Our public supply service runs regional depots, where staff still wrap tall pallets by hand. We are tendering a framework contract for a battery-powered stretch wrapper that drives itself round a standing pallet.

1. Quantity: 150 a year. The maker is a steel fabrication shop. It has no large dies or moulds, and general fitters do the assembly.
2. It wraps loads up to 2.4 m high, pallet included, on pallets 144 mm high, with footprints from 800 x 600 mm upward. The film must overlap the pallet's top edge.
3. It takes trade reels: film 500 mm wide, core 76 mm, up to 250 mm across and 18 kg. To save film, it stretches it by at least 130% before the load, without dragging light goods over.
4. It follows the load's outline without floor markings, at 50 m/min or more along straight sides, with 1.5 m of clear floor all round.
5. Floors are level, dry concrete indoors, at 5 to 40 °C, with dust and film scraps.
6. The supply on board is 24 V, with 750 W installed. One charge wraps 40 full-height loads of 1,200 x 800 mm, at about 20 laps each.
7. Between bays it passes doorways 1.4 m wide and 3.0 m high. It weighs no more than 400 kg, for our goods lifts.
8. One person can move and steer it by hand when its power is off.
9. It complies with EN 415-6. A person in its path must meet something that yields, and the machine must be at rest before any rigid part reaches them. A foot under the descending film unit must stop it. That unit must not fall if its drive fails.
10. Our own mechanics look after it for ten years with hand tools and a workshop hoist. Worn wheels, guides and film rollers must come off without taking down the machine's tall structure.

**Design reasoning**

## What the brief turns into

The film unit must travel far enough for a 500 mm web to reach from below 144 mm to 2.4 m. I give the carriage 1,800 mm of travel, which puts the film, before it is stretched, between z 103 and 2,403.

I calculate with a machine of 364 kg, of which slide, carriage and full reel make up 74 kg. Both are estimates. The main load cases are:

- **Lifting:** 74 x 9.81 = 726 N, plus guide friction.
- **Stopping with the carriage up:** 74 kg x 2.5 m/s² = 185 N, acting 2.06 m above the mast's foot.
- **Driving off:** 364 x 9.81 x 0.02 = 71 N of rolling drag, plus 364 x 0.5 = 182 N to gather speed.

## Main choices

| Choice | Taken | Rejected | What settles it |
|---|---|---|---|
| Following the load | Sprung feeler wheel that turns the front wheels | Steering motor with range sensor | 41 N m at 60°/s is 43 W. The other motors take 700 of the 750 W, and the contactor's coil alone needs the last 7 |
| Traction | One motor with differential | Solid axle | On the right lock the tyres run at radii of about 550 and 1,050 mm, so a solid axle would scrub |
| Lift | Chain loop | Screw Tr20 x 4, 1.9 m long | 4.8 m/min needs 1,200 rpm, and the screw, with a core of 15.5 mm, whips at about 520 |
| Mast | Tube 110 x 110 x 3 | Tube 80 x 80 x 3 | Beside the cable duct, the glides reach 27 mm over the tube's front face on each side; the smaller tube leaves 12 |
| Stretching | Two geared rollers, motor-driven | Brake on the reel | With a brake, the load feels the whole stretching force |

## Finding the way round a corner

The wheelbase is 560 mm and the right lock 35°, so the turning radius is 560 / tan 35° = 800 mm. The load's face lies about 820 mm from the centreline, so the machine pivots almost about the pallet's corner.

A tension spring pulls the steering to the right: 26 N m on the stop and 41 N m straight ahead. The feeler's lever is 234 mm, so it presses with 41 / 0.234 = 175 N.

If the steering is let go from full left, the spring releases about 56 J. A hydraulic shock absorber rated at 100 J takes this at the right stop. The kingpin turns in two 30206 taper bearings.

## Driving and stopping

The 300 W motor gives 1.02 N m at 2,800 rpm. Through 30:1 that is 15 N m a wheel before losses, and I rate it at 12. Two wheels of 250 mm then push with 192 N continuously and 560 N at the peak, against the 253 N needed to drive off. Top speed is set at 55 m/min.

The brake's 4 N m becomes 60 N m at each wheel, good for about 2.5 m/s² on dry concrete. A sprung hoop stands 320 mm ahead of the nose, with a contact strip on each edge. From 55 m/min the way to a stand is 8 mm to trip, 46 mm in 50 ms and 168 mm of braking: 222 of about 325 mm. Toward the hoop's sides the strip trips later, and I estimate 42 + 46 + 168 = 256 of 338. At 65 m/min it would be 331, and on a dusty floor 7 mm is too little. Speed falls by 0.3 m/min for each degree of steering: at 0.5 the right lock would be taken at 37.5 m/min, and 40 loads would take 2.8 h, longer than the charge is sure to last. At 44.5 m/min the way to a stand there is 21 + 37 + 110 = 168 of 225 mm.

## Lifting, and not falling

With the mass 200 mm behind the chain and 117 mm beside it, on glides 306 mm apart and at a friction of 0.2, the drag is 2 x 0.2 x 726 x 0.317 / 0.306 = 301 N. That makes 1,027 N, against 1,180 rated.

The 15-tooth sprocket has a pitch radius of 30.5 mm. At the peak of 1,650 N its overhang of 36 mm bends the 20 mm shaft to 76 MPa. With 32 MPa of torsion, and doubled for notches, that is 188, under C45's fatigue limit of some 250.

Braking with the carriage up gives 185 N x 2.06 m = 381 N m at the mast's foot, or 9 MPa in the tube. The 12 mm deck gives the M12 mast bolts a thread one diameter deep.

The 80:1 worm holds the carriage. If the chain parts, a spring swings a toothed cam of 450 HB steel onto the mast, where it wedges at 8°.

## Stretching without dragging

The two rubber rollers have equal diameters and gears of 28 and 72 teeth, so the film leaves 72 / 28 = 2.57 times longer. At 300 rpm the 70 mm fast roller feeds 66 m/min, which covers the top speed. A sprung dancer arm sets the motor's speed and keeps the pull at an estimated 15 to 105 N.

## A foot under the carriage

A loose plate hangs under the carriage on four headed pins. A switch opens after 1.5 mm. The plate's edge rises up to 2.4 times as far, so about 4 mm of lift there is enough, and 13 mm or more remains before the plate is solid.

The plate reaches 5 mm beyond a full reel. One no larger than the tray would leave some 80 mm of the reel's rim bare, where a foot would trip no switch. It is cut out only round the anti-tip wheel, which it would meet at the bottom, and the gaps of up to 30 mm there pass no foot. The reel only rests on its cone, so it yields too, by 58 mm, and a foot would bear at most its 180 N.

## Making 150 a year

| Family | Material | Process, and what it asks of the shape |
|---|---|---|
| Deck, webs, steering plate, carriage plates | S235, 6 to 12 mm | Laser and brake; threads tapped in jigs, the deck's after welding |
| Mast, duct, base | S235 | Sawn tube and laser plate, welded, then galvanised as one |
| Covers, hood, cabinet, troughs | DC01, 1.5 to 2 mm | Laser and brake, with clinch nuts where sheet is too thin to tap |
| Kingpin; feeler bracket | S355 | Turned; laser and brake |
| Shafts and journals | C45 | Turned; bearing seats kept free of zinc |
| Tiller foot, bearing stand | Aluminium 6061-T6 | Milled from bar |
| Glides | Acetal | Milled, split behind the mast so that each half comes out sideways |
| Roller covering | NBR | Pressed and vulcanised on its core in a small mould |
| Bumper bands | PP | Laser, then rolled hot over a form |

Transaxle, worm drives, wheels, bearings, chain, batteries, motor drivers and safety controller are bought; the logic board is our own.

## Power and cables

Two 12 V, 100 Ah lead batteries sit on the deck between the axles. The lift motor's cable runs in the mast's duct and unplugs at its foot. The carriage's cable runs in an energy chain of 48 mm bend radius, inside a trough on the mast's left. The trough ends at z 2,470; the lug that tows the chain tops out at 2,445, so it never passes an edge.

Stop button, roller door, brake release, the three foot switches in series and each bumper strip have inputs of their own on a safety controller. Any open loop drops all drives. Only the bumper and the foot switches can be muted, by a switch that is held, for a creep that frees the machine.

## Assembly and service

Chassis, steering, drive axle and tiller come first, then the mast. The carriage is built on its slide at a bench and threaded on from above before the mast head closes the top. Batteries, covers and feeler go on last. Three M12 holes in the deck take eye bolts, to hoist the machine when the axle or the steering comes out.

## Check against the brief

- **Height 2.4 m, pallet overlap:** missed at the top, to be tested at the pallet. Unstretched film spans 103 to 2,403 mm, but it narrows as it stretches, and only 3 mm is in hand at the top and 41 at the pallet. Stretching by 157% takes more than the 6 mm of width this allows, so mast, lift chain and trough must grow by what a trial shows missing; the doorways leave 0.29 m.
- **Reels:** met; cones for the 76 mm core, 39 mm between a 250 mm reel and the entry roller, and 51 MPa in the tray under 18 kg.
- **Stretch 130%, light goods:** to be tested; the gearing gives 157% before slip, and the pull peaks at corners. At 105 N it topples a 2.4 m load on a 600 mm base that weighs under 105 x 2.15 / (0.3 x 9.81) = 77 kg, so light goods need a weaker dancer spring.
- **50 m/min on straights:** met; 55, at 2,100 of the motor's 2,800 rpm.
- **Dust, film scraps, 5 to 40 °C:** to be tested; on a dusty floor the tyres must still pass on 0.917² / (2 x 0.25) = 1.7 m/s², or the top speed must fall.
- **Smallest footprint, 1.5 m of floor:** to be tested. The bumper sweeps about 1.34 m from the turning centre.
- **24 V, 750 W:** open. The motors' rated outputs make 300 + 250 + 150 = 700 W, but at full load they draw 17 + 15 + 9 = 41 A, or 984 W. The buyer must say which counts; if the draw, it must be limited. Whether controls and brakes keep to the last 50 has to be added up.
- **40 loads:** to be tested. A lap is about 9.1 m, 4 m of it at 55 m/min and 5.1 m at 44.5, so 40 loads take about 2.5 h; 80% of 2.4 kWh gives 2.6 h at 750 W. The mean draw, and the batteries' capacity at it in the cold, have to be worked out.
- **Doorways:** met without the hoops and with the carriage down; 1.27 m wide with the foot plate and the feeler at its widest, 2.71 m high. The hoop ahead of the arm swings out further on the right lock, so the width is to be checked with it.
- **400 kg:** not shown yet; my estimated sum of the pieces gives 346 kg, or 364 with a full reel. That leaves 36 kg for the hoops and the higher mast, and the machine is to be weighed with them.
- **Moving by hand:** provided by a tiller and a brake release; the push is to be tested.
- **Person in the path:** missed at the feeler arm, which stands beside the bumper unguarded, and on the left, where the foot plate stands out about 100 mm beyond the bumper, and a full reel 95. Elsewhere to be tested, with 225 - 168 = 57 mm in hand at the worst place, on the right lock. Sprung hoops with contact strips must stand ahead of the arm, and of the reel with its plate; their give, and their room at the pallet's corners and in doorways, have to be worked out.
- **Foot under the film unit:** to be tested, above all at the plate's edge under the reel, where the sheet bends before it lifts.
- **Falling carriage:** to be tested; the catch needs a drop test.
- **EN 415-6:** to be assessed.
- **Service:** met for access; the mast stays up, and the film rollers come out once the lid is off, though the road wheels need the hoist, and the glides on the mast's left need the carriage propped, and the lift chain and cable trough taken off. Ten years' life is not shown; it has to be worked out from the buyer's loads a day.

Two more points stay open until the buyer names the lightest load and the bays' headroom. The feeler can push a load lighter than about 60 kg, since 175 N / (0.3 x 9.81) = 59 kg. And with the carriage at its top, the photocell needs 3.1 m of headroom, plus what the mast grows. For lighter loads the steering spring must be weaker, and for lower bays the photocell's rod shorter.

Not yet in the model that follows, and all holding up its release:

- for people's safety: the two hoops
- for the tallest loads: the higher mast

design.py (build123d, millimetres) builds the pieces and their assembly, and ends with product, the parts list, where each made piece names the folder of its shop programs. Part 1 of 6:

FILE: design.py
"""Self-propelled pallet stretch wrapper with a 2.4 m mast. x points forward to the tiller, y to the left, z up."""

from functools import cache
from math import asin, atan2, cos, degrees, hypot, pi, radians, sin, tan

from build123d import *


# Ways that a face, a hole or a screw head can look
UP, DOWN, FRONT, REAR, LEFT, RIGHT = Rot(0, 0, 0), Rot(180, 0, 0), Rot(0, 90, 0), Rot(0, -90, 0), Rot(-90, 0, 0), Rot(90, 0, 0)
SIDES = (-1, 1)  # right, left
OUT = {-1: RIGHT, 1: LEFT}
ON_FLOOR = (Align.CENTER, Align.CENTER, Align.MIN)


def polar(r, angle):
    return r * cos(radians(angle)), r * sin(radians(angle))


def grid(x, y, dx, dy):
    """Four points about (x, y), dx and dy apart."""
    return [(x + i * dx / 2, y + j * dy / 2) for i in SIDES for j in SIDES]


def both(points):
    """The points on the right side, then their mirror images on the left."""
    return [(x, s * y) for s in SIDES for x, y in points]


# Metric coarse threads and their clearance holes
PITCH = {3: 0.5, 4: 0.7, 5: 0.8, 6: 1, 8: 1.25, 10: 1.5, 12: 1.75}
CLEAR = {3: 3.4, 4: 4.5, 5: 5.5, 6: 6.6, 8: 9, 10: 11, 12: 13.5}
LEAD_IN = 0.5  # chamfer at the mouth of a milled seat
SEAT_GRIP = 0.02  # M7: by which a seat is smaller than the outer ring that is pressed into it
STRETCH = 1.03  # of a rubber grip or cap on its bar
SHAFT_GRIP, BUSH_GRIP = 0.01, 0.04  # k5 and s6: by which a bearing's seat on a shaft, and a bush, are over size
CLINCH = {4: (5.4, 7.9), 5: (6.4, 8.7)}  # self-clinching nuts: hole and body
RIVET_NUT = (7, 11)  # M5: hole and length

# Chassis
HALF, SILL_Z, DECK_Z, DECK_T, DECK_END = 305, 25, 268, 12, 602
UNDER = DECK_Z - DECK_T
WALL_T, SKIRT_END = 5, 295
BULKHEAD_X, BULKHEAD_END = 490, 545
WEB_Y, WEB_T, WEB_Z = 190, 8, 40
WINDOWS, WINDOW = [(321, 98), (321, 188)], (46, 70, 8)  # for cables, in each web
PANEL_T, PANEL_X, PANEL_END, PANEL_Z, PANEL_TOP, PANEL_LIP = 2, 258, 565, 30, 222, 18
PANEL_SCREWS = [(269, 46), (269, 246)]
PANEL_STUDS = [(525, 60), (525, 190)]
KING_X, NOSE_R, NOSE_T, RIM_Z, NOSE_CUT = 700, 300, 2, 225, 604
NOSE_SCREWS = [polar(200, a) for a in (-100, 0, 100)]
TIP_X, TIP_Y, TIP_Z, TIP_D, TIP_GAP, TIP_LUG_T = -47, 160, 48, 80, 34, 6
POST_Y, POST_Z, POST_TOP, POST_LEG, POST_T = -280, 85, 440, 38, 4
POST_SCREWS, POST_EYES = [(-258, 110), (-258, 230)], [(-22, 115), (-22, 410)]
PEG_AT, PEG_H = (15, -257), 66
HOIST_HOLES = [*both([(30, 215)]), (585, 0)]  # M12, for eye bolts that hoist it when the axle or the steering comes out

# Traction
AXLE_X, WHEEL_R, TYRE_W, HUB_Y, HUB_L = 140, 125, 80, 215, 62
SEAT_Z, SEAT_SIZE, SEAT_Y, SEAT_PITCH = 160, (100, 40, 20), 168, 70
DRIVE_MOTOR_AT = (105, -5)
TOP_SPEED = 55  # m/min, straight ahead
RELEASE_AT = (345, 0)  # the knob that lifts the brake, so that it can be pushed by hand

# Batteries and their covers
COVER_X, COVER_IN, COVER_TOP, COVER_T, COVER_OPEN = 242, 85, 522, 1.5, 365
COVER_SCREWS = [(229, 288), (588, 70)]
TYPE_PLATE, TYPE_PLATE_Z = (30, 72, 0.5), 462
BATTERY_AT, BATTERY, LEDGE, POLE_PITCH = (415, 195), (306, 169, 215), (8, 80, 14), 250
POLE, TERMINAL = (10, 12), (44, 18)  # a battery's stud pole M10, and the insulated terminal that screws onto it
CLAMP_T, CLAMP_W, CLAMP_H, CLAMP_FOOT, CLAMP_HOLE = 3, 150, 88, 30, (19, 60)
CLAMP_SCREWS = [(BATTERY_AT[0] + e * (BATTERY[0] / 2 + CLAMP_HOLE[0]), BATTERY_AT[1] + s * CLAMP_HOLE[1]) for e in SIDES for s in SIDES]

# Power parts: place and screw pattern
CONTROLLER_AT, CONTROLLER_HOLES = (416, 85), [(-62, 0), (62, 0)]
CONTACTOR_AT, FUSE_AT, EAR_HOLES = (450, 190), (385, 190), [(0, -42), (0, 42)]
JUNCTION_AT, JUNCTION_HOLES, JUNCTION_GLAND_L = (430, 147), [(0, -93), (0, 93)], 18
JUNCTION_ENTRIES = {  # y and z of each gland, its thread, and the x at which its cable turns inward through the web
    "charging": (216, 213, 12, 339), "loom": (242, 213, 20, 318), "lower limit": (268, 213, 12, 304),
    "load sensor": (216, 188, 12, 339), "lower strip": (242, 188, 12, 331), "upper strip": (268, 188, 12, 323),
    "steering sensor": (216, 163, 12, 339), "drives": (242, 163, 12, 330), "control": (268, 163, 12, 310),
    "minus": (216, 120, 12, 338), "rocker": (242, 120, 12, 329), "brake": (268, 120, 12, 320), "controller": (242, 76, 16, 334)}
ISOLATOR_AT, ISOLATOR_HOLES = (400, 0), [(-30, 0), (30, 0)]
CHARGE_AT, CHARGE_HOLES = (520, 45), [(0, -10), (0, 10)]
LEAD_GLANDS, LOOM_GLANDS, SIGNAL_GLANDS = both([(320, 35)]), [(214, 140), (176, 140)], [(560, -20), (28, 150), (470, -45)]
BULKHEAD_GROMMET = (70, 215)

# Steering: sizes in its own frame, which stands STEER from straight ahead, on its right stop
STEER, STEER_LEFT = -35, 50
STEERING = Pos(KING_X, 0, 0) * Rot(0, 0, STEER)
PLATE_Z, PLATE_T, PLATE_BEND = 170, 8, 10
PLATE_TOP = PLATE_Z + PLATE_T
HOUSING_D, HOUSING_FLANGE, HOUSING_Z, HOUSING_TOP = 84, (128, 12), 229, 318
HOUSING_SCREWS = [polar(53, a) for a in range(45, 360, 90)]
TAPER, CONE_Z, SEAL = (30, 62, 17.25), (238, 309), (40, 62, 7)  # 30206 bearings and their lip seals
INDEX_Z, INDEX_T, INDEX_R, INDEX_PLAY, PLUNGER_HOLE, KING_NUT_H, KING_JOURNAL = 322, 20, 70, 0.05, 8.5, 7, 24.95
FRONT_R, FRONT_W, FRONT_Y, CHEEK_T = 80, 50, 50, 10  # steered wheels
WHEEL_BEARING = (17, 40, 12)  # 6203
SPACER_L = FRONT_W - 2 * WHEEL_BEARING[2]
SPRING_POST, STOP_R, POST_D, POST_SPIGOT, BUFFER_D, BUFFER_H, STOP_BUSH_D = polar(120, -88), 180, 25, 20, 36, 36, 24
STOP_GAP = 2 * degrees(asin((POST_D + BUFFER_D) / 4 / STOP_R))
LEFT_STOP = polar(STOP_R, STEER_LEFT + STOP_GAP)
# The right stop is a shock absorber: let go from full left, the spring gives it 56 J, at about 3 kN
DAMPER_D, DAMPER_L, DAMPER_STROKE, DAMPER_Z, DAMPER_OUT, DAMPER_BRACKET = 25, 110, 25, 216, 32, (56, 10)
DAMPER = STEERING * Pos(STOP_R, -POST_D / 2, DAMPER_Z) * LEFT
SPRING_Z, ANCHOR_AT, ANCHOR_T, EYE_X, EYE_BORE = 222, (63, -78), 10, 120, 10
STEER_SPRING, POST_NECK = dict(wire=4.5, outer=44, active_coils=52, free_length=325), 19  # 26 N m on the right stop, 41 straight ahead
# The steering plate's rear edge is an eccentric arc. Its gap to the sensor tells the angle: 1.3 on the right stop, 5.3 on the left
VANE_R, VANE_OFFSET, VANE_GAP, VANE_SPARE, VANE_Z = 167, 3, 3, 5, PLATE_Z + PLATE_T / 2

# Bumper
BAND_T, BAND_Z, BAND_H, INNER_H = 5, 35, 97, 73
BAND_R, BAND_REACH, INNER_REACH, FLARE, BAND_STRAIGHT = 305, 620, 435, 10, 215
BAND_END = Vector(BAND_REACH - BAND_R, 0) + Vector(polar(BAND_R, 90 + FLARE)) - Vector(polar(BAND_STRAIGHT, FLARE))
BAND_SCREWS, BAND_CLAMP, TAB, PLATE_CORNER = [(35, 52), (35, 92)], (44, 64, 3), (5, 65), 110
# A contact strip is clipped over each edge of the outer band
RIBBON, RIBBON_WEB, RIBBON_LIP, RIBBON_GRIP, RIBBON_START, RIBBON_CAP = (4, 14), 1.5, (1.5, 10), 0.1, 175, (9, 14)

# Feeler: s runs out along the arm
ARM = STEERING * Pos(55, 0, 0) * Rot(0, 0, -75)
ARM_W, ARM_T, ARM_Z, ARM_SLOPE, ARM_BOLTS = 50, 10, 252, 20, (48, 76, 104)
RISER_S, RISER_Z, RISER_FOOT, RISER_LIP, RISER_T, RISER_BEND = 303, 292, 150, 120, 12, 26
FEELER_S, FEELER_Z, FEELER_D, FEELER_W, FEELER_RIM = 692, 97, 300, 100, 160
BOSS_D, BOSS_Z, BOSS_H, BOSS_SCREW_Z, ROD_D, ROD_TOP, ROD_CAP = 36, 221, 50, 236, 20, 390, 35
SHELF_T, LOAD_SENSOR_AT, LOAD_SENSOR_HOLES = 4, (575, -54), [(-52, 0), (52, 0)]
SLOPE = Pos(RISER_S, 0, RISER_Z) * Rot(0, ARM_SLOPE, 0)

# Tiller: x and z from its folding pin
FOOT_Z, FOOT_TOP, FOOT_W, FOOT_ENDS, FOOT_STEPS, FOOT_STEP_Z = 343, 400, 60, (-75, 140), (-36, 75), 368
FOOT_BUSH, PLUNGER_X, PLUNGER_LIFT, INDEX_PIN_X, INDEX_PIN_D = (25, 28, 20, 35, 2), -57, 10, 60, 10
FOLD_Z, FOLD, FOLD_PIN, FOLD_BUSH, FOLD_TUBE = 440, 60, 15.95, (16, 18, 12, 24, 1.5), 26
FORK_T, FORK_SCREWS = 6, [(-25, -68), (25, -68)]
TILLER_W, TILLER_D, TILLER_T, STRIP_T = 56, 60, 4, 2
KINK_Z, LEAN, UPPER_L, TOP_D, BAR_DOWN = 334, 13, 385, 44, 26
BAR_D, BAR_WALL, BAR_L, GRIP_D, GRIP_L = 25, 2, 360, 31, 153
ROCKER_UP, ROCKER_CUT = 290, (30, 22)
GAS_TOP, GAS_FOOT, GAS_Y, GAS_EYE, GAS_TUBE, GAS_COLLAR = (45, 280), (125, -55), -41, (8.1, 16, 8), (19, 12, 195), (24, 26)
TILLER = Pos(KING_X, 0, FOLD_Z)
GAS_L = hypot(GAS_TOP[0] - GAS_FOOT[0], GAS_TOP[1] - GAS_FOOT[1])
GAS = TILLER * Pos(GAS_FOOT[0], GAS_Y, GAS_FOOT[1]) * Rot(0, degrees(atan2(GAS_TOP[0] - GAS_FOOT[0], GAS_TOP[1] - GAS_FOOT[1])), 0)

# Mast: x from its axis
MAST_X, MAST_W, MAST_T, MAST_TOP, BASE_T = 110, 110, 3, 2516, 12
MAST_Z = DECK_Z + BASE_T
MAST_HOLE_D, MAST_HOLES = 9, range(490, 2400, 100)
MAST_BOLTS, STUB_X, STUB_D, STUB_TOP = grid(5, 0, 160, 160), 95, 25, 405
DUCT, DUCT_Z, DUCT_TOP, DUCT_SCREWS, DUCT_INLET = (60, 40, 2), 600, 2495, (1070, 2293), 642
GUSSET_T, BUMP, BUMP_Y = 20, (20, 18), 68
LIMIT, LIMIT_HOLES, TOP_LIMIT_AT = (26, 70, 18), [(0, -25), (0, -5)], (96, 2400)
HEAD_T, PLUG_T, PLUG_SCREW_Z = 10, 20, 2507
PLUG_W, SEAM_NOTCH = 102, (16, 2)  # goes into the narrowest EN 10219 tube, whose seam lies on the right
HEAD_Z = MAST_TOP + HEAD_T
WORM_UP, WORM_Y, WORM_W, WORM_CENTRES, LIFT_MOTOR = 50, -10, 78, 40, (85, 160)
WORM_SCREWS, STAND_SCREWS = grid(0, WORM_Y, 70, 60), [(-25, 78), (25, 78)]
SHAFT_Z = HEAD_Z + WORM_UP
STAND_Y, STAND, SHIM_T = 68, (80, 20, 115), 1  # the shim is peeled until the shaft turns freely in gearbox and stand
STAND_Z, STAND_UP = HEAD_Z + SHIM_T, WORM_UP - SHIM_T
STAND_TOP = STAND_Z + STAND[2]
BEACON_AT, BEACON_HOLES, BEACON_T = (-15, 28), [(-39, 0), (39, 0)], 4
LINK, TEETH, CHAIN_Y, CHAIN_W, CHAIN_LINKS, SPROCKET_L, TOOTH_W = 12.7, 15, 117, 11.4, 171.5, 28, 7  # 08B-1, with its width between the outer plates
LUG_T, LUG_W, LUG_REACH, LUG_H, LUG_HOLE, LINK_H = 1.5, 23.2, 13, 18.9, 4.3, 11.8  # ISO 606 08B straight attachment M2: its two holes lie one pitch apart
LINK_SPACER_D, RACE_W = 10, 14  # between the attachments, and of the chain's idler
SPROCKET_R = LINK / 2 / sin(pi / TEETH)
IDLER_Z = SHAFT_Z - CHAIN_LINKS * LINK
TENSIONER_Y, TENSIONER_T, TENSIONER_X, TENSIONER_TOP, TENSIONER_SCREWS = 135, 6, (-66, 42), 520, [(-45, 170), (20, 170)]
CHAIN_GUARD_Y, CHAIN_GUARD_Z, CHAIN_GUARD_T, CHAIN_GUARD_SCREWS = 101.5, 284, 2, [(-56, 330), (-56, 490)]
CHAIN_LID, CHAIN_LID_SCREWS, CHAIN_SLOT = (92, 30), [(-25, 504), (25, 504)], (16, 10)
LOW_LIMIT_Z, LOW_LIMIT_GAP = 470, 2.5  # it sees the slide's steel side over the last 78 of the way down
BIG_BEARING, SMALL_BEARING = (20, 47, 14), (12, 28, 8)  # 6204 and 6001

# Slide
LIFT_DOWN, LIFT_UP = 205, 1595
SLIDE_X, SLIDE_END, SLIDE_Y, SLIDE_T, SLIDE_Z, SLIDE_TOP, SLIDE_GAP = 25, 187, 80, 4, 597, 888, 30
GLIDE_T, RING_T, GLIDE_SCREWS = 15, 8, grid(105, 0, 110, 135)
# Fore and aft the glides clear the widest EN 10219 tube, and the carriage's overhang keeps them on it; sideways they are set to it in slots
GLIDE_PLAY, GLIDE_SLOT, GLIDE_CORNER, GLIDE_WASHER = (1, 0.2), 3, 4.5, (6.4, 18, 1.6)
BACK_X, BACK_SIZE, SADDLE_T = -8, (20, 150), 6
BACK_BOLTS, BACK_ENDS = grid(0, 742, 50, 230), (-55, 0, 55)
ANCHOR_Z, ANCHOR_X, ANCHOR_PINS = SHAFT_Z - 140 * LINK, MAST_X - SPROCKET_R - LUG_REACH, [k * LINK / 2 for k in (-3, -1, 1, 3)]
GUSSET_TOP = SLIDE_Z - GLIDE_T - LIFT_DOWN - BUMP[1]

# Fall catch. Its own weight holds a toothed eccentric cam off the mast against a spring that bears 60% of that weight. When
# the carriage falls, the cam is weightless: the spring swings it onto the mast, where its hard teeth bite and it wedges at 8 degrees.
# That takes a friction of 0.16 with the pin's. The flat tail beyond the last tooth keeps it from rolling through.
CATCH_X, CATCH_Y, CATCH_Z, CATCH_T, CATCH_PIN, CATCH_WEDGE, CATCH_SWING = 12, 34.5, 760, 12, 12, 8, 16
CATCH_TEETH, CATCH_TAIL = range(-8, -61, -4), 14  # the angles of the tips on its arc, 3 apart
CATCH = Pos(CATCH_X, CATCH_Y, CATCH_Z)
CATCH_HEEL, CATCH_R = CATCH_X - BACK_X - SADDLE_T, MAST_X - MAST_W / 2 - CATCH_X
CATCH_LUG_T, CATCH_PLAY, CATCH_POCKET = 6, 0.5, (5.5, 20, -18)  # the spring's pocket: diameter, depth and height
CATCH_SPRING = dict(wire=0.3, outer=5, active_coils=24, free_length=45)

# The carriage's cable runs in an energy chain, which hangs in a trough on the mast's left side. The trough's two lengths butt flush
# on the middle arm and end higher than the slide's lug ever rises, so that the lug passes no edge
ENERGY_H, ENERGY_W, ENERGY_R, ENERGY_Y = 16, 17, 48, 127
ENERGY_X, ENERGY_Z = (186, 186 + 2 * ENERGY_R), (790, 1500)  # the ends on slide and trough
END_L, END_TONGUE, END_SCREWS = 25, (2, 28, 35), [(-9, 45), (9, 45)]
SLIDE_LUG_T, TROUGH_T, TROUGH_Z, TROUGH_JOINT, TROUGH_TOP, TROUGH_Y, TROUGH_LIP = 5, 1.5, 550, 1570, 2470, (108, 148), 24
TROUGH_X = (161.5, ENERGY_X[1] + ENERGY_H / 2)
TROUGH_ARM, TROUGH_ARMS_Z, TROUGH_SCREWS = (217, 4, 40), (760, TROUGH_JOINT, 2300), [(277, -10), (277, 10)]
TROUGH_INLET, GROMMET = (257, 1640), (28, 22)  # the grommet's hole and bore
CLIP_R, CLIP_REACH, CLIP_T, FEED_D = 6.5, 12, 1.6, 9
SLIDE_CLIPS, TROUGH_CLIPS, BACK_CLIPS = [(130, 870), (85, 870)], [(237, 1480), (237, 1300)], [(-21, 520), (-21, 760)]

# Film carriage
TRAY_Z, TRAY_T, LID_Z, LID_T, CARRIAGE_REAR, CARRIAGE_RIGHT = 278, 6, 880, 8, -194, -222
TRAY_TOP, LID_TOP = TRAY_Z + TRAY_T, LID_Z + LID_T
MODULE, SMALL_TEETH, BIG_TEETH, BACKLASH, GEAR_Z, GEAR_W, GEAR_HUB, GEAR_SEAT = 2, 28, 72, 0.2, 900, 20, (36, 12), 18
SLOW_AT, GEAR_ANGLE = (-100, -75), 95
FAST_AT = tuple(a + b for a, b in zip(SLOW_AT, polar(MODULE * (SMALL_TEETH + BIG_TEETH) / 2, GEAR_ANGLE)))
ROLLER_D, CORE_D, CORE_SEAT, CORE_Z, CORE_L = 70, 60, (55, 20), 296, 524  # the rubber stands 10 beyond each edge of the film
CUP, CUP_FLANGE, CUP_SCREWS = (58, 20), (84, 6), [polar(35.5, a) for a in (0, 120, 240)]
END_FLOAT = 0.8  # of the rollers' upper bearings in their cups
# The film runs from the reel round the entry, turn, slow, fast, guide, dancer and exit roller, and 210 degrees round each rubber one.
# With the guard open, every gap that it is threaded through is 25 wide or more.
ENTRY_AT, GUIDE_AT, EXIT_AT, IDLER_D, IDLER_Z0, IDLER_L = (-143, 100), (-163, -198), (-95, -200), 32, 296, 544
TURN_AT = (-66, 104)
DANCER_L, DANCER_ANGLE, DANCER_SWING, DANCER_W, DANCER_T, DANCER_BUSH = 87, 33, 14, 24, 8, (12, 14, 9, 20, 1)
DANCER = Pos(*GUIDE_AT, 0) * Rot(0, 0, DANCER_ANGLE)
DANCER_Z = (TRAY_TOP + DANCER_BUSH[4], LID_Z - DANCER_BUSH[4] - DANCER_T - 0.5)
DANCER_HOOK, DANCER_ANCHOR, DANCER_SPRING_Z, STOP_PIN_D = 60, (-150, -105), 858, 6
DANCER_SPRING, PIN_NECK, CROSS_PIN_D = dict(wire=2.5, outer=16, active_coils=16, free_length=75), 4, 4  # 15 to 105 N of film pull
DANCER_SENSOR_AT, DANCER_SENSOR, DANCER_SENSOR_HOLES = (-38, -198), (44, 40, 83), [(-13, 0), (13, 0)]
DANCER_BEAM = 140  # it falls on the flat side of the upper arm, 37 to 14 away
PILLARS, PILLAR_D, MOTOR_PLATE_Z, MOTOR_PLATE_T = [(-160, 78), (-58, 78), (-54, 0)], 16, 940, 5
FILM_WORM_H, FILM_CENTRES, FILM_MOTOR, FILM_SCREWS = 64, 30, (76, 150), [polar(32.5, a) for a in range(45, 360, 90)]
REEL_AT, REEL_D, REEL_L, CORE_BORE, CONE_FLANGE, CONE_L, SPINDLE_D, REEL_Z = (-150, 280), 100, 510, 76, (96, 9), 30, 12, 303
SPINDLE_TOP, KNOB_Z, REEL_BOSS = 1015, 910, (28, 36)
# The reel only rests on the lower cone, and the upper cone on it, so that both yield upward
REEL_FLOAT = LID_Z - REEL_Z - REEL_L - CONE_FLANGE[1]
HOOD_X, HOOD_END, HOOD_Y, HOOD_TOP, HOOD_T, HOOD_BEND = -188, -4, (-220, 142), 1112, 1.5, 16
HOOD_SCREWS = [(-181, -135), (-181, 115), (-17, -125), (-17, 115)]
HOOD_TOP_SCREW, RAIL_D, RAIL_X, RAIL_Z, RAIL_FOOT, RAIL_BEND = (-37, -102), 8, (-186, -8), 897, 872, 12
GUARD_X, GUARD_Y, GUARD_T, GUARD_GAP = -192, (-178, -20), 2, 2
# The guard hangs on two cranked hinges, above and below the film, which swing its edge 32 clear of the guide roller
GUARD_WING, GUARD_AT, GUARD_PIVOT, GUARD_PIN, GUARD_OPEN, GUARD_FLOAT = (-150, 62), (-185, -203), 10, 8, 100, 0.5
HINGE_T, HINGE_EYE, HINGE_W, HINGE_LAP, HINGE_TAIL, GUARD_STOP_L = 4, 18, 12, 28, (16, 10), 16
LATCH_Y, LATCH_Z, MAGNET, MAGNET_STUDS, LATCH, LATCH_HOLES = -50, 864, (14, 20, 16), (-19, 19), (24, 24, 26), [(-6, 0), (6, 0)]
LATCH_AT = (GUARD_X + GUARD_T + MAGNET[0] + LATCH[0] / 2, LATCH_Y)
# The toe guard hangs free to tilt. Its switches stand within its hangers, so that 4 of lift anywhere opens one, and 13 or more is
# left before it is solid
TOE_Z, TOE_T, TOE_LIFT, TOE_HANGERS = 250, 2, 18, [(-178, -128), (-24, -198), (-178, 150), (-24, 104)]
HANGER_D, HANGER_HOLE, HANGER_HEAD = 10, 13, (20, 3)
TOE_SWITCHES, TOE_STROKE = [(-148, -138), (-36, -150), (-115, 128)], 22
TOE_REACH, TOE_CUT = 130, 199  # from the reel's axis, 5 beyond a full reel; and the far side of the cut-out round the anti-tip wheel
CELL_AT, CELL_Z, CELL_ROD = (18, 110), 1480, 12
LID_GROMMETS, LID_GROMMET, CELL_LEAD_Y = [(-14, -85), (-165, -8)], (16, 11), 88
CARRIAGE_BOX_AT, CARRIAGE_BOX_HOLES = (-108, 112), [(-56, 0), (56, 0)]

# Control cabinet: its own x runs to the rear, y up and z out to the operator
CABINET_SIZE, CABINET_T, DOOR_LIP, DOOR_PLAY = (262, 470, 106), 2, 18, 0.4
CABINET_X, CABINET_Y, CABINET_Z = 197, 190, 662
CABINET = Plane((CABINET_X, CABINET_Y, CABINET_Z + CABINET_SIZE[1] / 2), (-1, 0, 0), (0, 1, 0)).location
COLUMN_AT, COLUMN, COLUMN_FOOT, COLUMN_SCREWS = (160, 245), (60, 40, 3), (116, 80, 8), grid(0, 0, 92, 54)
BRACKET_W, BRACKET_T, BRACKET_H = 96, 6, 338
COLUMN_TOP = CABINET_Z - 2 * BRACKET_T
BOARD, BOARD_Y, BOARD_HOLES, STANDOFF_D, STANDOFF_L = (160, 100, 1.6), 154, grid(0, 0, 150, 90), 4.2, 12
DRIVERS, SAFETY_AT, DRIVER_HOLES = [(-70, 0), (70, 0)], (0, 0), [(0, -54), (0, 54)]
STRIP_Y, STRIP_HOLES = -105, [(-114, 0), (114, 0)]
CABINET_GLANDS, TOP_GLAND, GLAND_OUT = (-35, 100), -110, 55
DISPLAY_Y, DISPLAY_CUT, DISPLAY_HOLES = 154, (130, 76), grid(0, 0, 146, 70)
BUTTONS, BUTTON_HOLE, DOOR_SCREWS = [(-75, 40), (-20, 40), (60, 40)], 22.3, (-170, 170)


def spot(place, x=0, y=0, z=0):
    """A point of a frame, in the product's coordinates."""
    return tuple((place * Pos(x, y, z)).position)


def shifted(origin, points):
    return [(origin[0] + x, origin[1] + y) for x, y in points]


def on(points, z, way=UP):
    """Places at height z."""
    return [Pos(x, y, z) * way for x, y in points]


def beside(points, y, way):
    """Places on an upright face at y, from their x and z."""
    return [Pos(x, y, z) * way for x, z in points]


DANCER_STOPS = [spot(DANCER * Rot(0, 0, a), 38, s * (DANCER_W + STOP_PIN_D) / 2)[:2] for a, s in ((0, 1), (-DANCER_SWING, -1))]
GUARD_STOP = spot(Pos(*GUARD_AT) * Rot(0, 0, GUARD_OPEN), 3.5 - HINGE_TAIL[0], -(HINGE_TAIL[1] + STOP_PIN_D) / 2)[:2]


# ---------------------------------------------------------------- sketches and features that many pieces share

def corner(a, b, c, r):
    """Start, middle and end of the arc that rounds the corner at b."""
    u, v = (a - b).normalized(), (c - b).normalized()
    half = radians(u.get_angle(v)) / 2
    return b + u * (r / tan(half)), b + (u + v).normalized() * (r / sin(half) - r), b + v * (r / tan(half))


def joined(stations):
    """A face through stations, each a sharp corner or the three points of an arc."""
    edges = []
    for here, after in zip(stations, stations[1:] + stations[:1]):
        if len(here) == 3:
            edges.append(Edge.make_three_point_arc(*here))
        if (after[0] - here[-1]).length > 1e-6:
            edges.append(Edge.make_line(here[-1], after[0]))
    face = Face(Wire(edges))
    return face if face.normal_at().Z > 0 else -face


def outline(*points):
    """A polygon; a third number rounds that corner."""
    at = [Vector(*p[:2]) for p in points]
    return joined([corner(at[i - 1], at[i], at[(i + 1) % len(at)], p[2]) if p[2:] and p[2] else (at[i],) for i, p in enumerate(points)])


def folded(points, t, r):
    """The section of a folded sheet: one face follows the points, the metal lies to their left, r is the inner radius."""
    at = [Vector(*p) for p in points]
    ways = [(b - a).normalized() for a, b in zip(at, at[1:])]
    left = [Vector(-w.Y, w.X) for w in ways]
    far = [p + (m + n) * (t / (1 + m.dot(n))) for p, m, n in zip(at, left[:1] + left, left + left[-1:])]
    inward = [u.cross(v).Z > 0 for u, v in zip(ways, ways[1:])]
    near_face = [(at[0],), *(corner(*at[i:i + 3], r + t * k) for i, k in enumerate(inward)), (at[-1],)]
    far_face = [(far[0],), *(corner(*far[i:i + 3], r + t * (not k)) for i, k in enumerate(inward)), (far[-1],)]
    return joined(near_face + [s[::-1] for s in far_face[::-1]])


def half_section(*points):
    """Half the section of a round piece, as (radius, z); a third number chamfers that corner."""
    at, out = [Vector(*p[:2]) for p in points], []
    for i, p in enumerate(points):
        out += [(at[i] + (q - at[i]).normalized() * p[2],) for q in (at[i - 1], at[(i + 1) % len(at)])] if p[2:] else [(at[i],)]
    return Plane.XZ * joined(out)


def holes(places, d, depth):
    """Holes that go in from each place."""
    with Locations(*places):
        Cylinder(d / 2, depth, align=(Align.CENTER, Align.CENTER, Align.MAX), mode=Mode.SUBTRACT)


def blind_threads(places, d, depth):
    """Tapped blind holes: the core is drilled three pitches deeper and ends in the drill's point."""
    core, end = (d - PITCH[d]) / 2, depth + 3 * PITCH[d]
    tool = Solid.revolve(half_section((0, 0), (d / 2, 0), (d / 2, -depth), (core, -depth), (core, -end), (0, -end - 0.6 * core)), 360, Axis.Z)
    with Locations(*places):
        add(tool, mode=Mode.SUBTRACT)


def countersunk(places, d, depth):
    """Holes for ISO 10642 screws."""
    head, shank = 1.12 * d, CLEAR[d] / 2
    tool = Solid.revolve(half_section((0, 0), (head, 0), (shank, shank - head), (shank, -depth), (0, -depth)), 360, Axis.Z)
    with Locations(*places):
        add(tool, mode=Mode.SUBTRACT)


def lead_ins(places, d):
    tool = Solid.revolve(half_section((0, 0), (d / 2 + LEAD_IN, 0), (d / 2, -LEAD_IN), (0, -LEAD_IN)), 360, Axis.Z)
    with Locations(*places):
        add(tool, mode=Mode.SUBTRACT)


def block(x, y, z, mode=Mode.ADD):
    """A box between three pairs of coordinates."""
    with Locations((sum(x) / 2, sum(y) / 2, sum(z) / 2)):
        Box(abs(x[1] - x[0]), abs(y[1] - y[0]), abs(z[1] - z[0]), mode=mode)


def studs(places, d, height):
    with Locations(*places):
        Cylinder(d / 2, height, align=ON_FLOOR)


def circles(points, d):
    """Holes in a sketch."""
    with Locations(*points):
        Circle(d / 2, mode=Mode.SUBTRACT)


def hexagon(across, z):
    return Plane.XY.offset(z) * outline(*(polar(across / cos(pi / 6) / 2, a) for a in range(0, 360, 60)))


def key_slot(length, width):
    return outline(*((x, y, width / 2) for x, y in ((-length / 2, -width / 2), (length / 2, -width / 2), (length / 2, width / 2), (-length / 2, width / 2))))


KEY_DEPTH = {5: (5, 3, 2.3), 6: (6, 3.5, 2.8), 8: (7, 4, 3.3)}  # DIN 6885 by width: height, depth in the shaft and in the hub


def key_seat(shaft_d, z, width):
    """Where a key lies on a shaft along z: the middle of its underside, looking toward +x."""
    return Pos(shaft_d / 2 - KEY_DEPTH[width][1], 0, z) * FRONT


def keyway(shaft_d, z, width, length):
    extrude(key_seat(shaft_d, z, width) * key_slot(length, width), width, mode=Mode.SUBTRACT)


def hub_keyway(bore, width, z):
    block((0, bore / 2 + KEY_DEPTH[width][2]), (-width / 2, width / 2), z, Mode.SUBTRACT)


def pan(width, height, depth, t):
    """A sheet with four folded sides, standing on z = 0."""
    for long, short, turn in ((width, height, 0), (height, width, 90)):
        flat, wide = short / 2 - 2 * t, short / 2 - t - 0.3
        section = folded([(-long / 2, depth), (-long / 2, 0), (long / 2, 0), (long / 2, depth)], t, t)
        extrude(Rot(0, 0, turn) * (Plane.XZ * section), flat, both=True)
        with Locations(Rot(0, 0, turn)):
            for s in SIDES:
                block((s * long / 2, s * (long / 2 - t)), (-wide, wide), (3 * t, depth))


# Keys: shaft, place along it, width, length
WHEEL_KEY = (25, 31, 8, 45)
KING_KEY = (TAPER[0], INDEX_Z + INDEX_T / 2 - PLATE_TOP, 8, INDEX_T + 8)  # its key has square ends, and bears over the whole plate
WORM_KEY, SPROCKET_KEY = (18, WORM_Y, 6, 50), (20, CHAIN_Y - 11, 6, 22)
GEAR_KEY, FILM_KEY = (GEAR_SEAT, GEAR_Z + 16 - CORE_Z - CORE_L, 6, 25), (14, 978 - CORE_Z - CORE_L, 5, 40)


# ---------------------------------------------------------------- chassis

def make_deck_plate():
    king, mast = (KING_X, 0), (MAST_X, 0)
    with BuildPart() as deck:
        with BuildSketch():
            add(outline((0, -HALF, 2 * WALL_T), (DECK_END, -HALF, 2), (DECK_END, HALF, 2), (0, HALF, 2 * WALL_T)))
            with Locations(king):
                Circle(NOSE_R - NOSE_T - 2)
            circles([king], HOUSING_D + 0.5)
            circles([(MAST_X + STUB_X, 0)], 22)
            circles([ISOLATOR_AT], 42)
            circles(LOOM_GLANDS, 20)
            circles([*LEAD_GLANDS, *SIGNAL_GLANDS, RELEASE_AT], 16)
            circles(shifted(mast, MAST_BOLTS) + HOIST_HOLES, 12)
            circles(shifted(king, [LEFT_STOP]), 10)
            circles([*shifted(king, HOUSING_SCREWS), *both(CLAMP_SCREWS), *shifted(mast, TENSIONER_SCREWS), *shifted(COLUMN_AT, COLUMN_SCREWS)], 8)
            circles(both(COVER_SCREWS), 6)
            circles([*shifted(king, NOSE_SCREWS), *shifted(ISOLATOR_AT, ISOLATOR_HOLES)], 5)
            circles(shifted(CHARGE_AT, CHARGE_HOLES), 4)
        extrude(amount=DECK_T)
    return deck.part


def make_skirt():
    inner = WEB_Y + WEB_T
    with BuildPart() as skirt:
        path = [(SKIRT_END, inner), (SKIRT_END, HALF), (0, HALF), (0, -HALF), (SKIRT_END, -HALF), (SKIRT_END, -inner)]
        extrude(folded(path, WALL_T, WALL_T), UNDER - SILL_Z)
        with Locations((0, 0, -SILL_Z)):
            for s in SIDES:
                holes(beside(PANEL_SCREWS, s * HALF, OUT[s]), 5, WALL_T)
            holes([Pos(0, y, z) * REAR for y, z in POST_SCREWS], 5, WALL_T)
    return skirt.part


def web(tapped):
    notch = 24
    with BuildPart() as plate:
        with BuildSketch():
            add(outline((WALL_T, WEB_Z), (AXLE_X - notch, WEB_Z, 5), (AXLE_X - notch, WHEEL_R + notch, notch), (AXLE_X + notch, WHEEL_R + notch, notch),
                        (AXLE_X + notch, WEB_Z, 5), (BULKHEAD_X, WEB_Z), (BULKHEAD_X, UNDER), (WALL_T, UNDER)))
            with Locations(*WINDOWS):
                RectangleRounded(*WINDOW, mode=Mode.SUBTRACT)
            circles(tapped, 5)
        extrude(amount=WEB_T)
    return plate.part


POWER_SCREWS = [*shifted(CONTROLLER_AT, CONTROLLER_HOLES), *shifted(CONTACTOR_AT, EAR_HOLES), *shifted(FUSE_AT, EAR_HOLES)]


def make_right_web():
    return web(POWER_SCREWS)


def make_left_web():
    return web(shifted(JUNCTION_AT, JUNCTION_HOLES))


def make_bulkhead():
    lip = BULKHEAD_END - BULKHEAD_X
    with BuildPart() as wall:
        extrude(folded([(lip, HALF), (0, HALF), (0, -HALF), (lip, -HALF)], WALL_T, WALL_T), UNDER - SILL_Z)
        with Locations((-BULKHEAD_X, 0, -SILL_Z)):
            for s in SIDES:
                block((BULKHEAD_X, BULKHEAD_END), (s * (HALF - 35), s * HALF), (PANEL_TOP - 10, UNDER), Mode.SUBTRACT)  # room for the panel's lip
                holes(beside(PANEL_STUDS, s * HALF, OUT[s]), 6, WALL_T)
            block((BULKHEAD_X, BULKHEAD_END), (ANCHOR_AT[1] - 56, ANCHOR_AT[1] + 30), (SPRING_Z - 30, UNDER), Mode.SUBTRACT)  # the spring's way
            holes([Pos(BULKHEAD_X, 0, VANE_Z) * REAR], 12.5, WALL_T)
            holes([Pos(BULKHEAD_X, *BULKHEAD_GROMMET) * REAR], GROMMET[0], WALL_T)
    return wall.part


def make_axle_seat():
    with BuildPart() as seat:
        Box(*SEAT_SIZE, align=ON_FLOOR)
        holes(on([(s * SEAT_PITCH / 2, SEAT_Y - WEB_Y + SEAT_SIZE[1] / 2) for s in SIDES], 0, DOWN), 10, SEAT_SIZE[2])
    return seat.part


def make_spring_anchor():
    with BuildPart() as lug:
        with BuildSketch():
            add(outline((-30, UNDER - SPRING_Z), (-20, -20, 10), (20, -20, 10), (30, UNDER - SPRING_Z)))
            circles([(0, 0)], CLEAR[10])
        extrude(amount=ANCHOR_T)
    return lug.part


def make_damper_bracket():
    half, top = DAMPER_BRACKET[0] / 2, UNDER - DAMPER_Z
    with BuildPart() as lug:
        with BuildSketch():
            add(outline((-half - 4, top), (4 - half, -21, 12), (half - 4, -21, 12), (half + 4, top)))
            circles([(0, 0)], DAMPER_D + 0.5)
        extrude(amount=DAMPER_BRACKET[1])
    return lug.part


def make_anti_tip_lug():
    with BuildPart() as lug:
        with BuildSketch():
            add(outline((-TIP_X, -18), (-TIP_X, 52), (-17, 12, 15), (-17, -18, 15)))
            circles([(0, 0)], 10.5)
        extrude(amount=TIP_LUG_T)
    return lug.part


def make_film_post():
    """Holds the film's tail between two loads."""
    t, height = POST_T, POST_TOP - POST_Z
    with BuildPart() as post:
        extrude(folded([(0, POST_LEG), (0, 0), (-POST_LEG, 0)][::-1], t, t), height - 3 * t)
        extrude(Plane.XZ.offset(-POST_LEG) * folded([(0, height - 30), (0, height - t), (POST_LEG - 10, height - t)], t, t), POST_LEG - 9)
        with Locations((0, -POST_Y, -POST_Z)):
            holes([Pos(0, y, z) * FRONT for y, z in POST_SCREWS], CLEAR[5], t)
            holes(on([PEG_AT], POST_TOP), CLEAR[5], t)
            holes(beside(POST_EYES, POST_Y, RIGHT), 10, t)
    return post.part


def make_film_peg():
    with BuildPart() as peg:
        revolve(half_section((0, 0), (8, 0, 0.5), (8, 22), (5, PEG_H, 1), (0, PEG_H)))
        blind_threads([DOWN], 5, 10)
    return peg.part


def make_right_panel():
    t, lip_x = PANEL_T, SKIRT_END + 3
    with BuildPart() as panel:
        extrude(Plane.YZ.offset(lip_x) * folded([(PANEL_LIP - t, PANEL_TOP + PANEL_LIP), (-t, PANEL_TOP), (-t, PANEL_Z)], t, t), PANEL_END - lip_x)
        ear = outline((PANEL_X, PANEL_Z, 3), (lip_x, PANEL_Z), (lip_x, PANEL_TOP - 8), (lip_x - 4, PANEL_TOP - 8), (lip_x - 4, UNDER + 4, 3), (PANEL_X, UNDER + 4, 3))
        extrude(Plane.XZ * ear, t)
        holes(beside(PANEL_SCREWS, -t, RIGHT), CLEAR[5], t)
        holes(beside(PANEL_STUDS, -t, RIGHT), 5, t)
    return panel.part


def make_left_panel():
    with BuildPart() as panel:
        add(make_right_panel())
        mirror(about=Plane.XZ, mode=Mode.REPLACE)
    return panel.part


def make_right_cover_wall():
    t, length, width, height, lift = COVER_T, DECK_END - COVER_X, HALF - COVER_IN, COVER_TOP - DECK_Z - COVER_T, 4
    (rear_x, rear_y), (front_x, front_y) = [(x - COVER_X, HALF - y) for x, y in COVER_SCREWS]
    with BuildPart() as wall:
        extrude(Plane.XY.offset(lift) * folded([(0, width), (0, 0), (length, 0), (length, width)], t, t), height - lift)
        block((0, t), (rear_y + 14, width), (0, COVER_OPEN - DECK_Z), Mode.SUBTRACT)
        extrude(Plane.XZ.offset(-rear_y - 11) * folded([(rear_x - 10, 0), (t, 0), (t, 20)], t, t), 22)  # rear foot
        block((length - t, length), (width, front_y + 12), (lift, 34))
        extrude(Plane.XZ.offset(-front_y - 12) * folded([(front_x - 11, 0), (length, 0), (length, 20)], t, t), 24)  # front foot
        holes(on([(rear_x, rear_y), (front_x, front_y)], t), CLEAR[6], t)
    return wall.part


def make_left_cover_wall():
    with BuildPart() as wall:
        add(make_right_cover_wall())
        mirror(about=Plane.XZ, mode=Mode.REPLACE)
    return wall.part


def make_cover_top():
    with BuildPart() as top:
        with BuildSketch():
            RectangleRounded(DECK_END - COVER_X, HALF - COVER_IN, 2 * COVER_T)
        extrude(amount=COVER_T)
    return top.part


def make_battery_clamp():
    """Stands against the battery's end; the low window takes its ledge."""
    t = CLAMP_T
    with BuildPart() as clamp:
        extrude(Plane.XZ * folded([(0, CLAMP_H), (0, 0), (CLAMP_FOOT, 0)], t, t), CLAMP_W / 2, both=True)
        block((0, LEDGE[0] + 6), (-LEDGE[1] / 2 - 0.3, LEDGE[1] / 2 + 0.3), (0, LEDGE[2]), Mode.SUBTRACT)
        with BuildSketch(Plane.YZ):
            with Locations((0, 43)):
                RectangleRounded(CLAMP_W - 28, 34, 5)
            with Locations((0, 74)):
                SlotOverall(CLAMP_W - 28, 12)
        extrude(amount=t, mode=Mode.SUBTRACT)
        holes(on(both([CLAMP_HOLE]), t), CLEAR[8], t)
    return clamp.part


def make_nose_cover():
    with BuildPart() as cover:
        with BuildSketch():
            Circle(NOSE_R)
            with Locations((NOSE_CUT - KING_X, 0)):
                Rectangle(NOSE_R, 2 * NOSE_R, align=(Align.MAX, Align.CENTER), mode=Mode.SUBTRACT)
            circles([(0, 0)], HOUSING_FLANGE[0] + 4)
            circles(NOSE_SCREWS, CLEAR[5])
        extrude(amount=NOSE_T)
    return cover.part


RIM_ARC = 216


def make_nose_rim():
    with BuildPart() as rim:
        revolve(half_section((NOSE_R - NOSE_T, 0), (NOSE_R, 0), (NOSE_R, DECK_Z - RIM_Z), (NOSE_R - NOSE_T, DECK_Z - RIM_Z)), revolution_arc=RIM_ARC)
    return rim.part


# ---------------------------------------------------------------- steering, bumper and feeler

def make_steering_housing():
    r, (flange_d, flange_t), seat = HOUSING_D / 2, HOUSING_FLANGE, (TAPER[1] - SEAT_GRIP) / 2
    low, top = HOUSING_Z - DECK_Z, HOUSING_TOP - DECK_Z
    lower, upper = CONE_Z[0] + TAPER[2] - DECK_Z, CONE_Z[1] - TAPER[2] - DECK_Z
    with BuildPart() as housing:
        revolve(half_section((seat, low, 1), (r, low, 1), (r, 0), (flange_d / 2, 0, 1), (flange_d / 2, flange_t, 1), (r, flange_t), (r, top, 1), (seat, top, 1),
                             (seat, upper), (seat - 4, upper), (seat - 4, lower), (seat, lower)))
        holes(on(HOUSING_SCREWS, flange_t), CLEAR[8], flange_t)
    return housing.part


KING_SHOULDER, KING_TOP = INDEX_Z + INDEX_T + KING_NUT_H + 2, FOOT_TOP + FOOT_BUSH[4] + 0.3


def make_kingpin():
    r, seat, neck, journal = TAPER[0] / 2, TAPER[0] / 2 + SHAFT_GRIP, SEAL[0] / 2, KING_JOURNAL / 2
    cone, shoulder, top = (z - PLATE_TOP for z in (CONE_Z[0], KING_SHOULDER, KING_TOP))
    with BuildPart() as pin:
        revolve(half_section((0, -PLATE_T + 1), (r, -PLATE_T + 1, 1), (r, 0), (neck, 0, 0.5), (neck, cone, 1), (seat, cone), (seat, cone + 18), (r, cone + 19),
                             (r, shoulder, 1), (journal, shoulder), (journal, top, 1), (0, top)))
        keyway(*KING_KEY)
        blind_threads(on([(0, 0)], top), 10, 20)
    return pin.part


def sleeve(bore, d, length, edge=0.5):
    with BuildPart() as ring:
        revolve(half_section((bore / 2, 0), (d / 2, 0, edge), (d / 2, length, edge), (bore / 2, length)))
    return ring.part


def make_seal_sleeve():
    return sleeve(TAPER[0] + 0.1, SEAL[0], INDEX_Z - CONE_Z[1], 1)

def make_index_plate():
    side = INDEX_PIN_D / 2
    notch = [spot(Rot(0, 0, a), r, s * side)[:2] + c for a, s, r, c in ((0, -1, 90, ()), (0, -1, INDEX_PIN_X - 9, (4,)), (-STEER, 1, INDEX_PIN_X - 9, (4,)), (-STEER, 1, 90, ()))]
    with BuildPart() as plate:
        with BuildSketch():
            Circle(INDEX_R)
            add(outline(*notch), mode=Mode.SUBTRACT)
            circles([(0, 0)], TAPER[0] + INDEX_PLAY)
            circles([polar(PLUNGER_X, a) for a in (0, -STEER)], PLUNGER_HOLE)
        extrude(amount=INDEX_T)
        hub_keyway(TAPER[0], KING_KEY[2], (0, INDEX_T))
    return plate.part


def band_side(s):
    """At the end of the outer band's outer face: x runs forward along it."""
    return Pos(BAND_END.X, s * BAND_END.Y) * Rot(0, 0, s * FLARE)


def band_places(points, s, depth):
    """Places on one side of the bumper that look outward, depth inside its outer face."""
    return [band_side(s) * place for place in beside(points, -s * depth, OUT[s])]


SWITCH_LEADS = [spot(band_side(s), 80, -s * 115)[:2] for s in SIDES]  # where the strips' leads pass the steering plate


def make_steering_plate():
    """It stays under the nose, so that the bumper's whole stroke is free."""
    t, face = PLATE_T, 2 * BAND_T
    flat = face + t + PLATE_BEND + 2
    ends = {s: [spot(band_side(s), TAB[0], -s * flat)[:2], (*spot(band_side(s), PLATE_CORNER, -s * flat)[:2], 15)] for s in SIDES}
    vane = [Vector(0, -VANE_OFFSET) + Vector(polar(VANE_R, 180 - a)) for a in (STEER_LEFT + VANE_SPARE, 0, STEER - VANE_SPARE)]
    with BuildPart() as plate:
        with BuildSketch():
            add(outline(*ends[-1], (STOP_R + 26, -25, 30), (STOP_R + 26, 25, 30), *ends[1][::-1], (0, 145, 20), tuple(vane[0])[:2], tuple(vane[2])[:2], (0, -145, 20)))
            add(joined([tuple(vane)]))
            circles([(0, 0)], TAPER[0] + 0.3)
            circles([SPRING_POST, (STOP_R, 0)], POST_SPIGOT + 0.3)
            circles(SWITCH_LEADS, 14)
        extrude(amount=t)
        for s in SIDES:
            path = [(-s * flat, t), (-s * face, t), (-s * face, BAND_Z + 5 - PLATE_Z)][::-s]
            extrude(band_side(s) * (Plane.YZ.offset(TAB[0]) * folded(path, t, PLATE_BEND)), TAB[1] - TAB[0])
            with Locations((0, 0, -PLATE_Z)):
                holes(band_places(BAND_SCREWS, s, face), 6, t)
    return plate.part


def make_fork_cheek():
    with BuildPart() as cheek:
        with BuildSketch():
            add(outline((-55, PLATE_Z - FRONT_R), (-20, -26, 22), (20, -26, 22), (55, PLATE_Z - FRONT_R)))
            circles([(0, 0)], WHEEL_BEARING[0] + 0.3)
        extrude(amount=CHEEK_T)
    return cheek.part


def make_steering_post():  # takes the spring's hook, or meets the stops
    r, hook, top = POST_D / 2, SPRING_Z - PLATE_TOP, UNDER - 8 - PLATE_TOP
    with BuildPart() as post:
        revolve(half_section((0, -PLATE_T + 1), (POST_SPIGOT / 2, -PLATE_T + 1, 0.5), (POST_SPIGOT / 2, 0), (r, 0, 0.5), (r, hook - 3), (POST_NECK / 2, hook - 3), (POST_NECK / 2, hook + 3),
                             (r, hook + 3), (r, top, 1), (0, top)))
    return post.part


def make_stop_bush():
    return sleeve(10.5, STOP_BUSH_D, BUFFER_H)


def make_stop_rubber():
    return tube(BUFFER_D, STOP_BUSH_D, BUFFER_H)


AXLE_HALF = FRONT_Y + FRONT_W - 0.5


def make_front_axle():
    r = WHEEL_BEARING[0] / 2
    with BuildPart() as axle:
        revolve(half_section((0, -AXLE_HALF), (r, -AXLE_HALF, 1), (r, AXLE_HALF, 1), (0, AXLE_HALF)))
        blind_threads([Pos(0, 0, AXLE_HALF), Pos(0, 0, -AXLE_HALF) * DOWN], 8, 18)
    return axle.part


def make_wheel_spacer():
    return sleeve(WHEEL_BEARING[0] + 0.2, 23, SPACER_L)


def hoop(inset, reach, depths, start=0):
    """The plan of a hoop with straight ends, between two depths under its outer face; inset: how far inside the outer band's that face lies."""
    apex = BAND_END.X - (BAND_END.Y - inset / cos(radians(FLARE))) / tan(radians(FLARE))
    r = (reach - apex) * sin(radians(FLARE)) / (1 + sin(radians(FLARE)))
    faces = []
    for depth in depths:
        arc = tuple(Vector(reach - r, 0) + Vector(polar(r - depth, a)) for a in (-90 - FLARE, 0, 90 + FLARE))
        right, left = (Vector(spot(band_side(s), start, -s * (inset + depth))) for s in SIDES)
        faces.append([(right,), arc, (left,)])
    return joined(faces[0] + [station[::-1] for station in faces[1][::-1]])


def band(inset, reach, height):
    with BuildPart() as strip:
        extrude(hoop(inset, reach, (0, BAND_T)), height)
        with Locations((0, 0, -BAND_Z)):
            for s in SIDES:
                holes(band_places(BAND_SCREWS, s, inset), 7, BAND_T)
    return strip.part


def make_outer_band():
    return band(0, BAND_REACH, BAND_H)


def make_inner_band():
    return band(BAND_T, INNER_REACH, INNER_H)


BAND_CLAMP_AT = (BAND_SCREWS[0][0], (BAND_SCREWS[0][1] + BAND_SCREWS[1][1]) / 2)


def make_band_clamp():
    with BuildPart() as clamp:
        with BuildSketch():
            RectangleRounded(*BAND_CLAMP[:2], 6)
            circles([(0, z - BAND_CLAMP_AT[1]) for _, z in BAND_SCREWS], CLEAR[6])
        extrude(amount=BAND_CLAMP[2])
    return clamp.part


def sloped(along, above):
    """A point (s, z) on the feeler bracket's sloping lip."""
    return spot(SLOPE, along, 0, above)[::2]


def make_feeler_bracket():
    with BuildPart() as bracket:
        path = [(RISER_FOOT, PLATE_TOP), (RISER_S, PLATE_TOP), sloped(0, 0), sloped(RISER_LIP, 0)]
        extrude(Plane.XZ * folded(path, RISER_T, RISER_BEND), ARM_W / 2, both=True)
        holes([SLOPE * Pos(a, 0, RISER_T) for a in ARM_BOLTS], 8, RISER_T)
    return bracket.part


def make_feeler_arm():
    knee = (sloped(0, RISER_T)[1] - ARM_Z) / sin(radians(ARM_SLOPE))
    with BuildPart() as arm:
        extrude(Plane.XZ * folded([sloped(32, RISER_T), sloped(knee, RISER_T), (FEELER_S, ARM_Z)], ARM_T, 12), ARM_W / 2, both=True)
        studs(on([(FEELER_S, 0)], ARM_Z), BOSS_D + 2 * ARM_T, ARM_T)
        holes(on([(FEELER_S, 0)], ARM_Z + ARM_T), BOSS_D + 0.3, ARM_T)
        holes([SLOPE * Pos(a, 0, RISER_T + ARM_T) for a in ARM_BOLTS], CLEAR[8], ARM_T)
    return arm.part


def make_feeler_boss():
    with BuildPart() as boss:
        revolve(half_section((ROD_D / 2 + 0.1, 0, 0.5), (BOSS_D / 2, 0, 1), (BOSS_D / 2, BOSS_H, 1), (ROD_D / 2 + 0.1, BOSS_H, 0.5)))
        holes([Pos(BOSS_D / 2, 0, BOSS_SCREW_Z - BOSS_Z) * FRONT], 8, BOSS_D / 2)
    return boss.part


def make_sensor_shelf():
    x, y = LOAD_SENSOR_AT
    edge = -ARM_W / 2 - y
    with BuildPart() as shelf:
        with BuildSketch():
            add(outline((-95, edge), (-72, -52, 6), (-52, -52, 6), (-42, -28, 6), (68, -30, 8), (88, edge)))
            circles(LOAD_SENSOR_HOLES, 4)
        extrude(amount=SHELF_T)
    return shelf.part


def make_feeler_rod():
    journal, low, top = WHEEL_BEARING[0] / 2, 0.5 - FRONT_W, ROD_TOP - FEELER_Z - FRONT_W / 2
    with BuildPart() as rod:
        revolve(half_section((0, low), (journal, low, 1), (journal, 0), (ROD_D / 2, 0), (ROD_D / 2, top, 1), (0, top)))
        blind_threads(on([(0, 0)], low, DOWN), 8, 18)
    return rod.part


# ---------------------------------------------------------------- tiller

NUT_POCKET = (48, KING_SHOULDER + FOOT_BUSH[4] - FOOT_Z)
INDEX_PIN_IN = 16
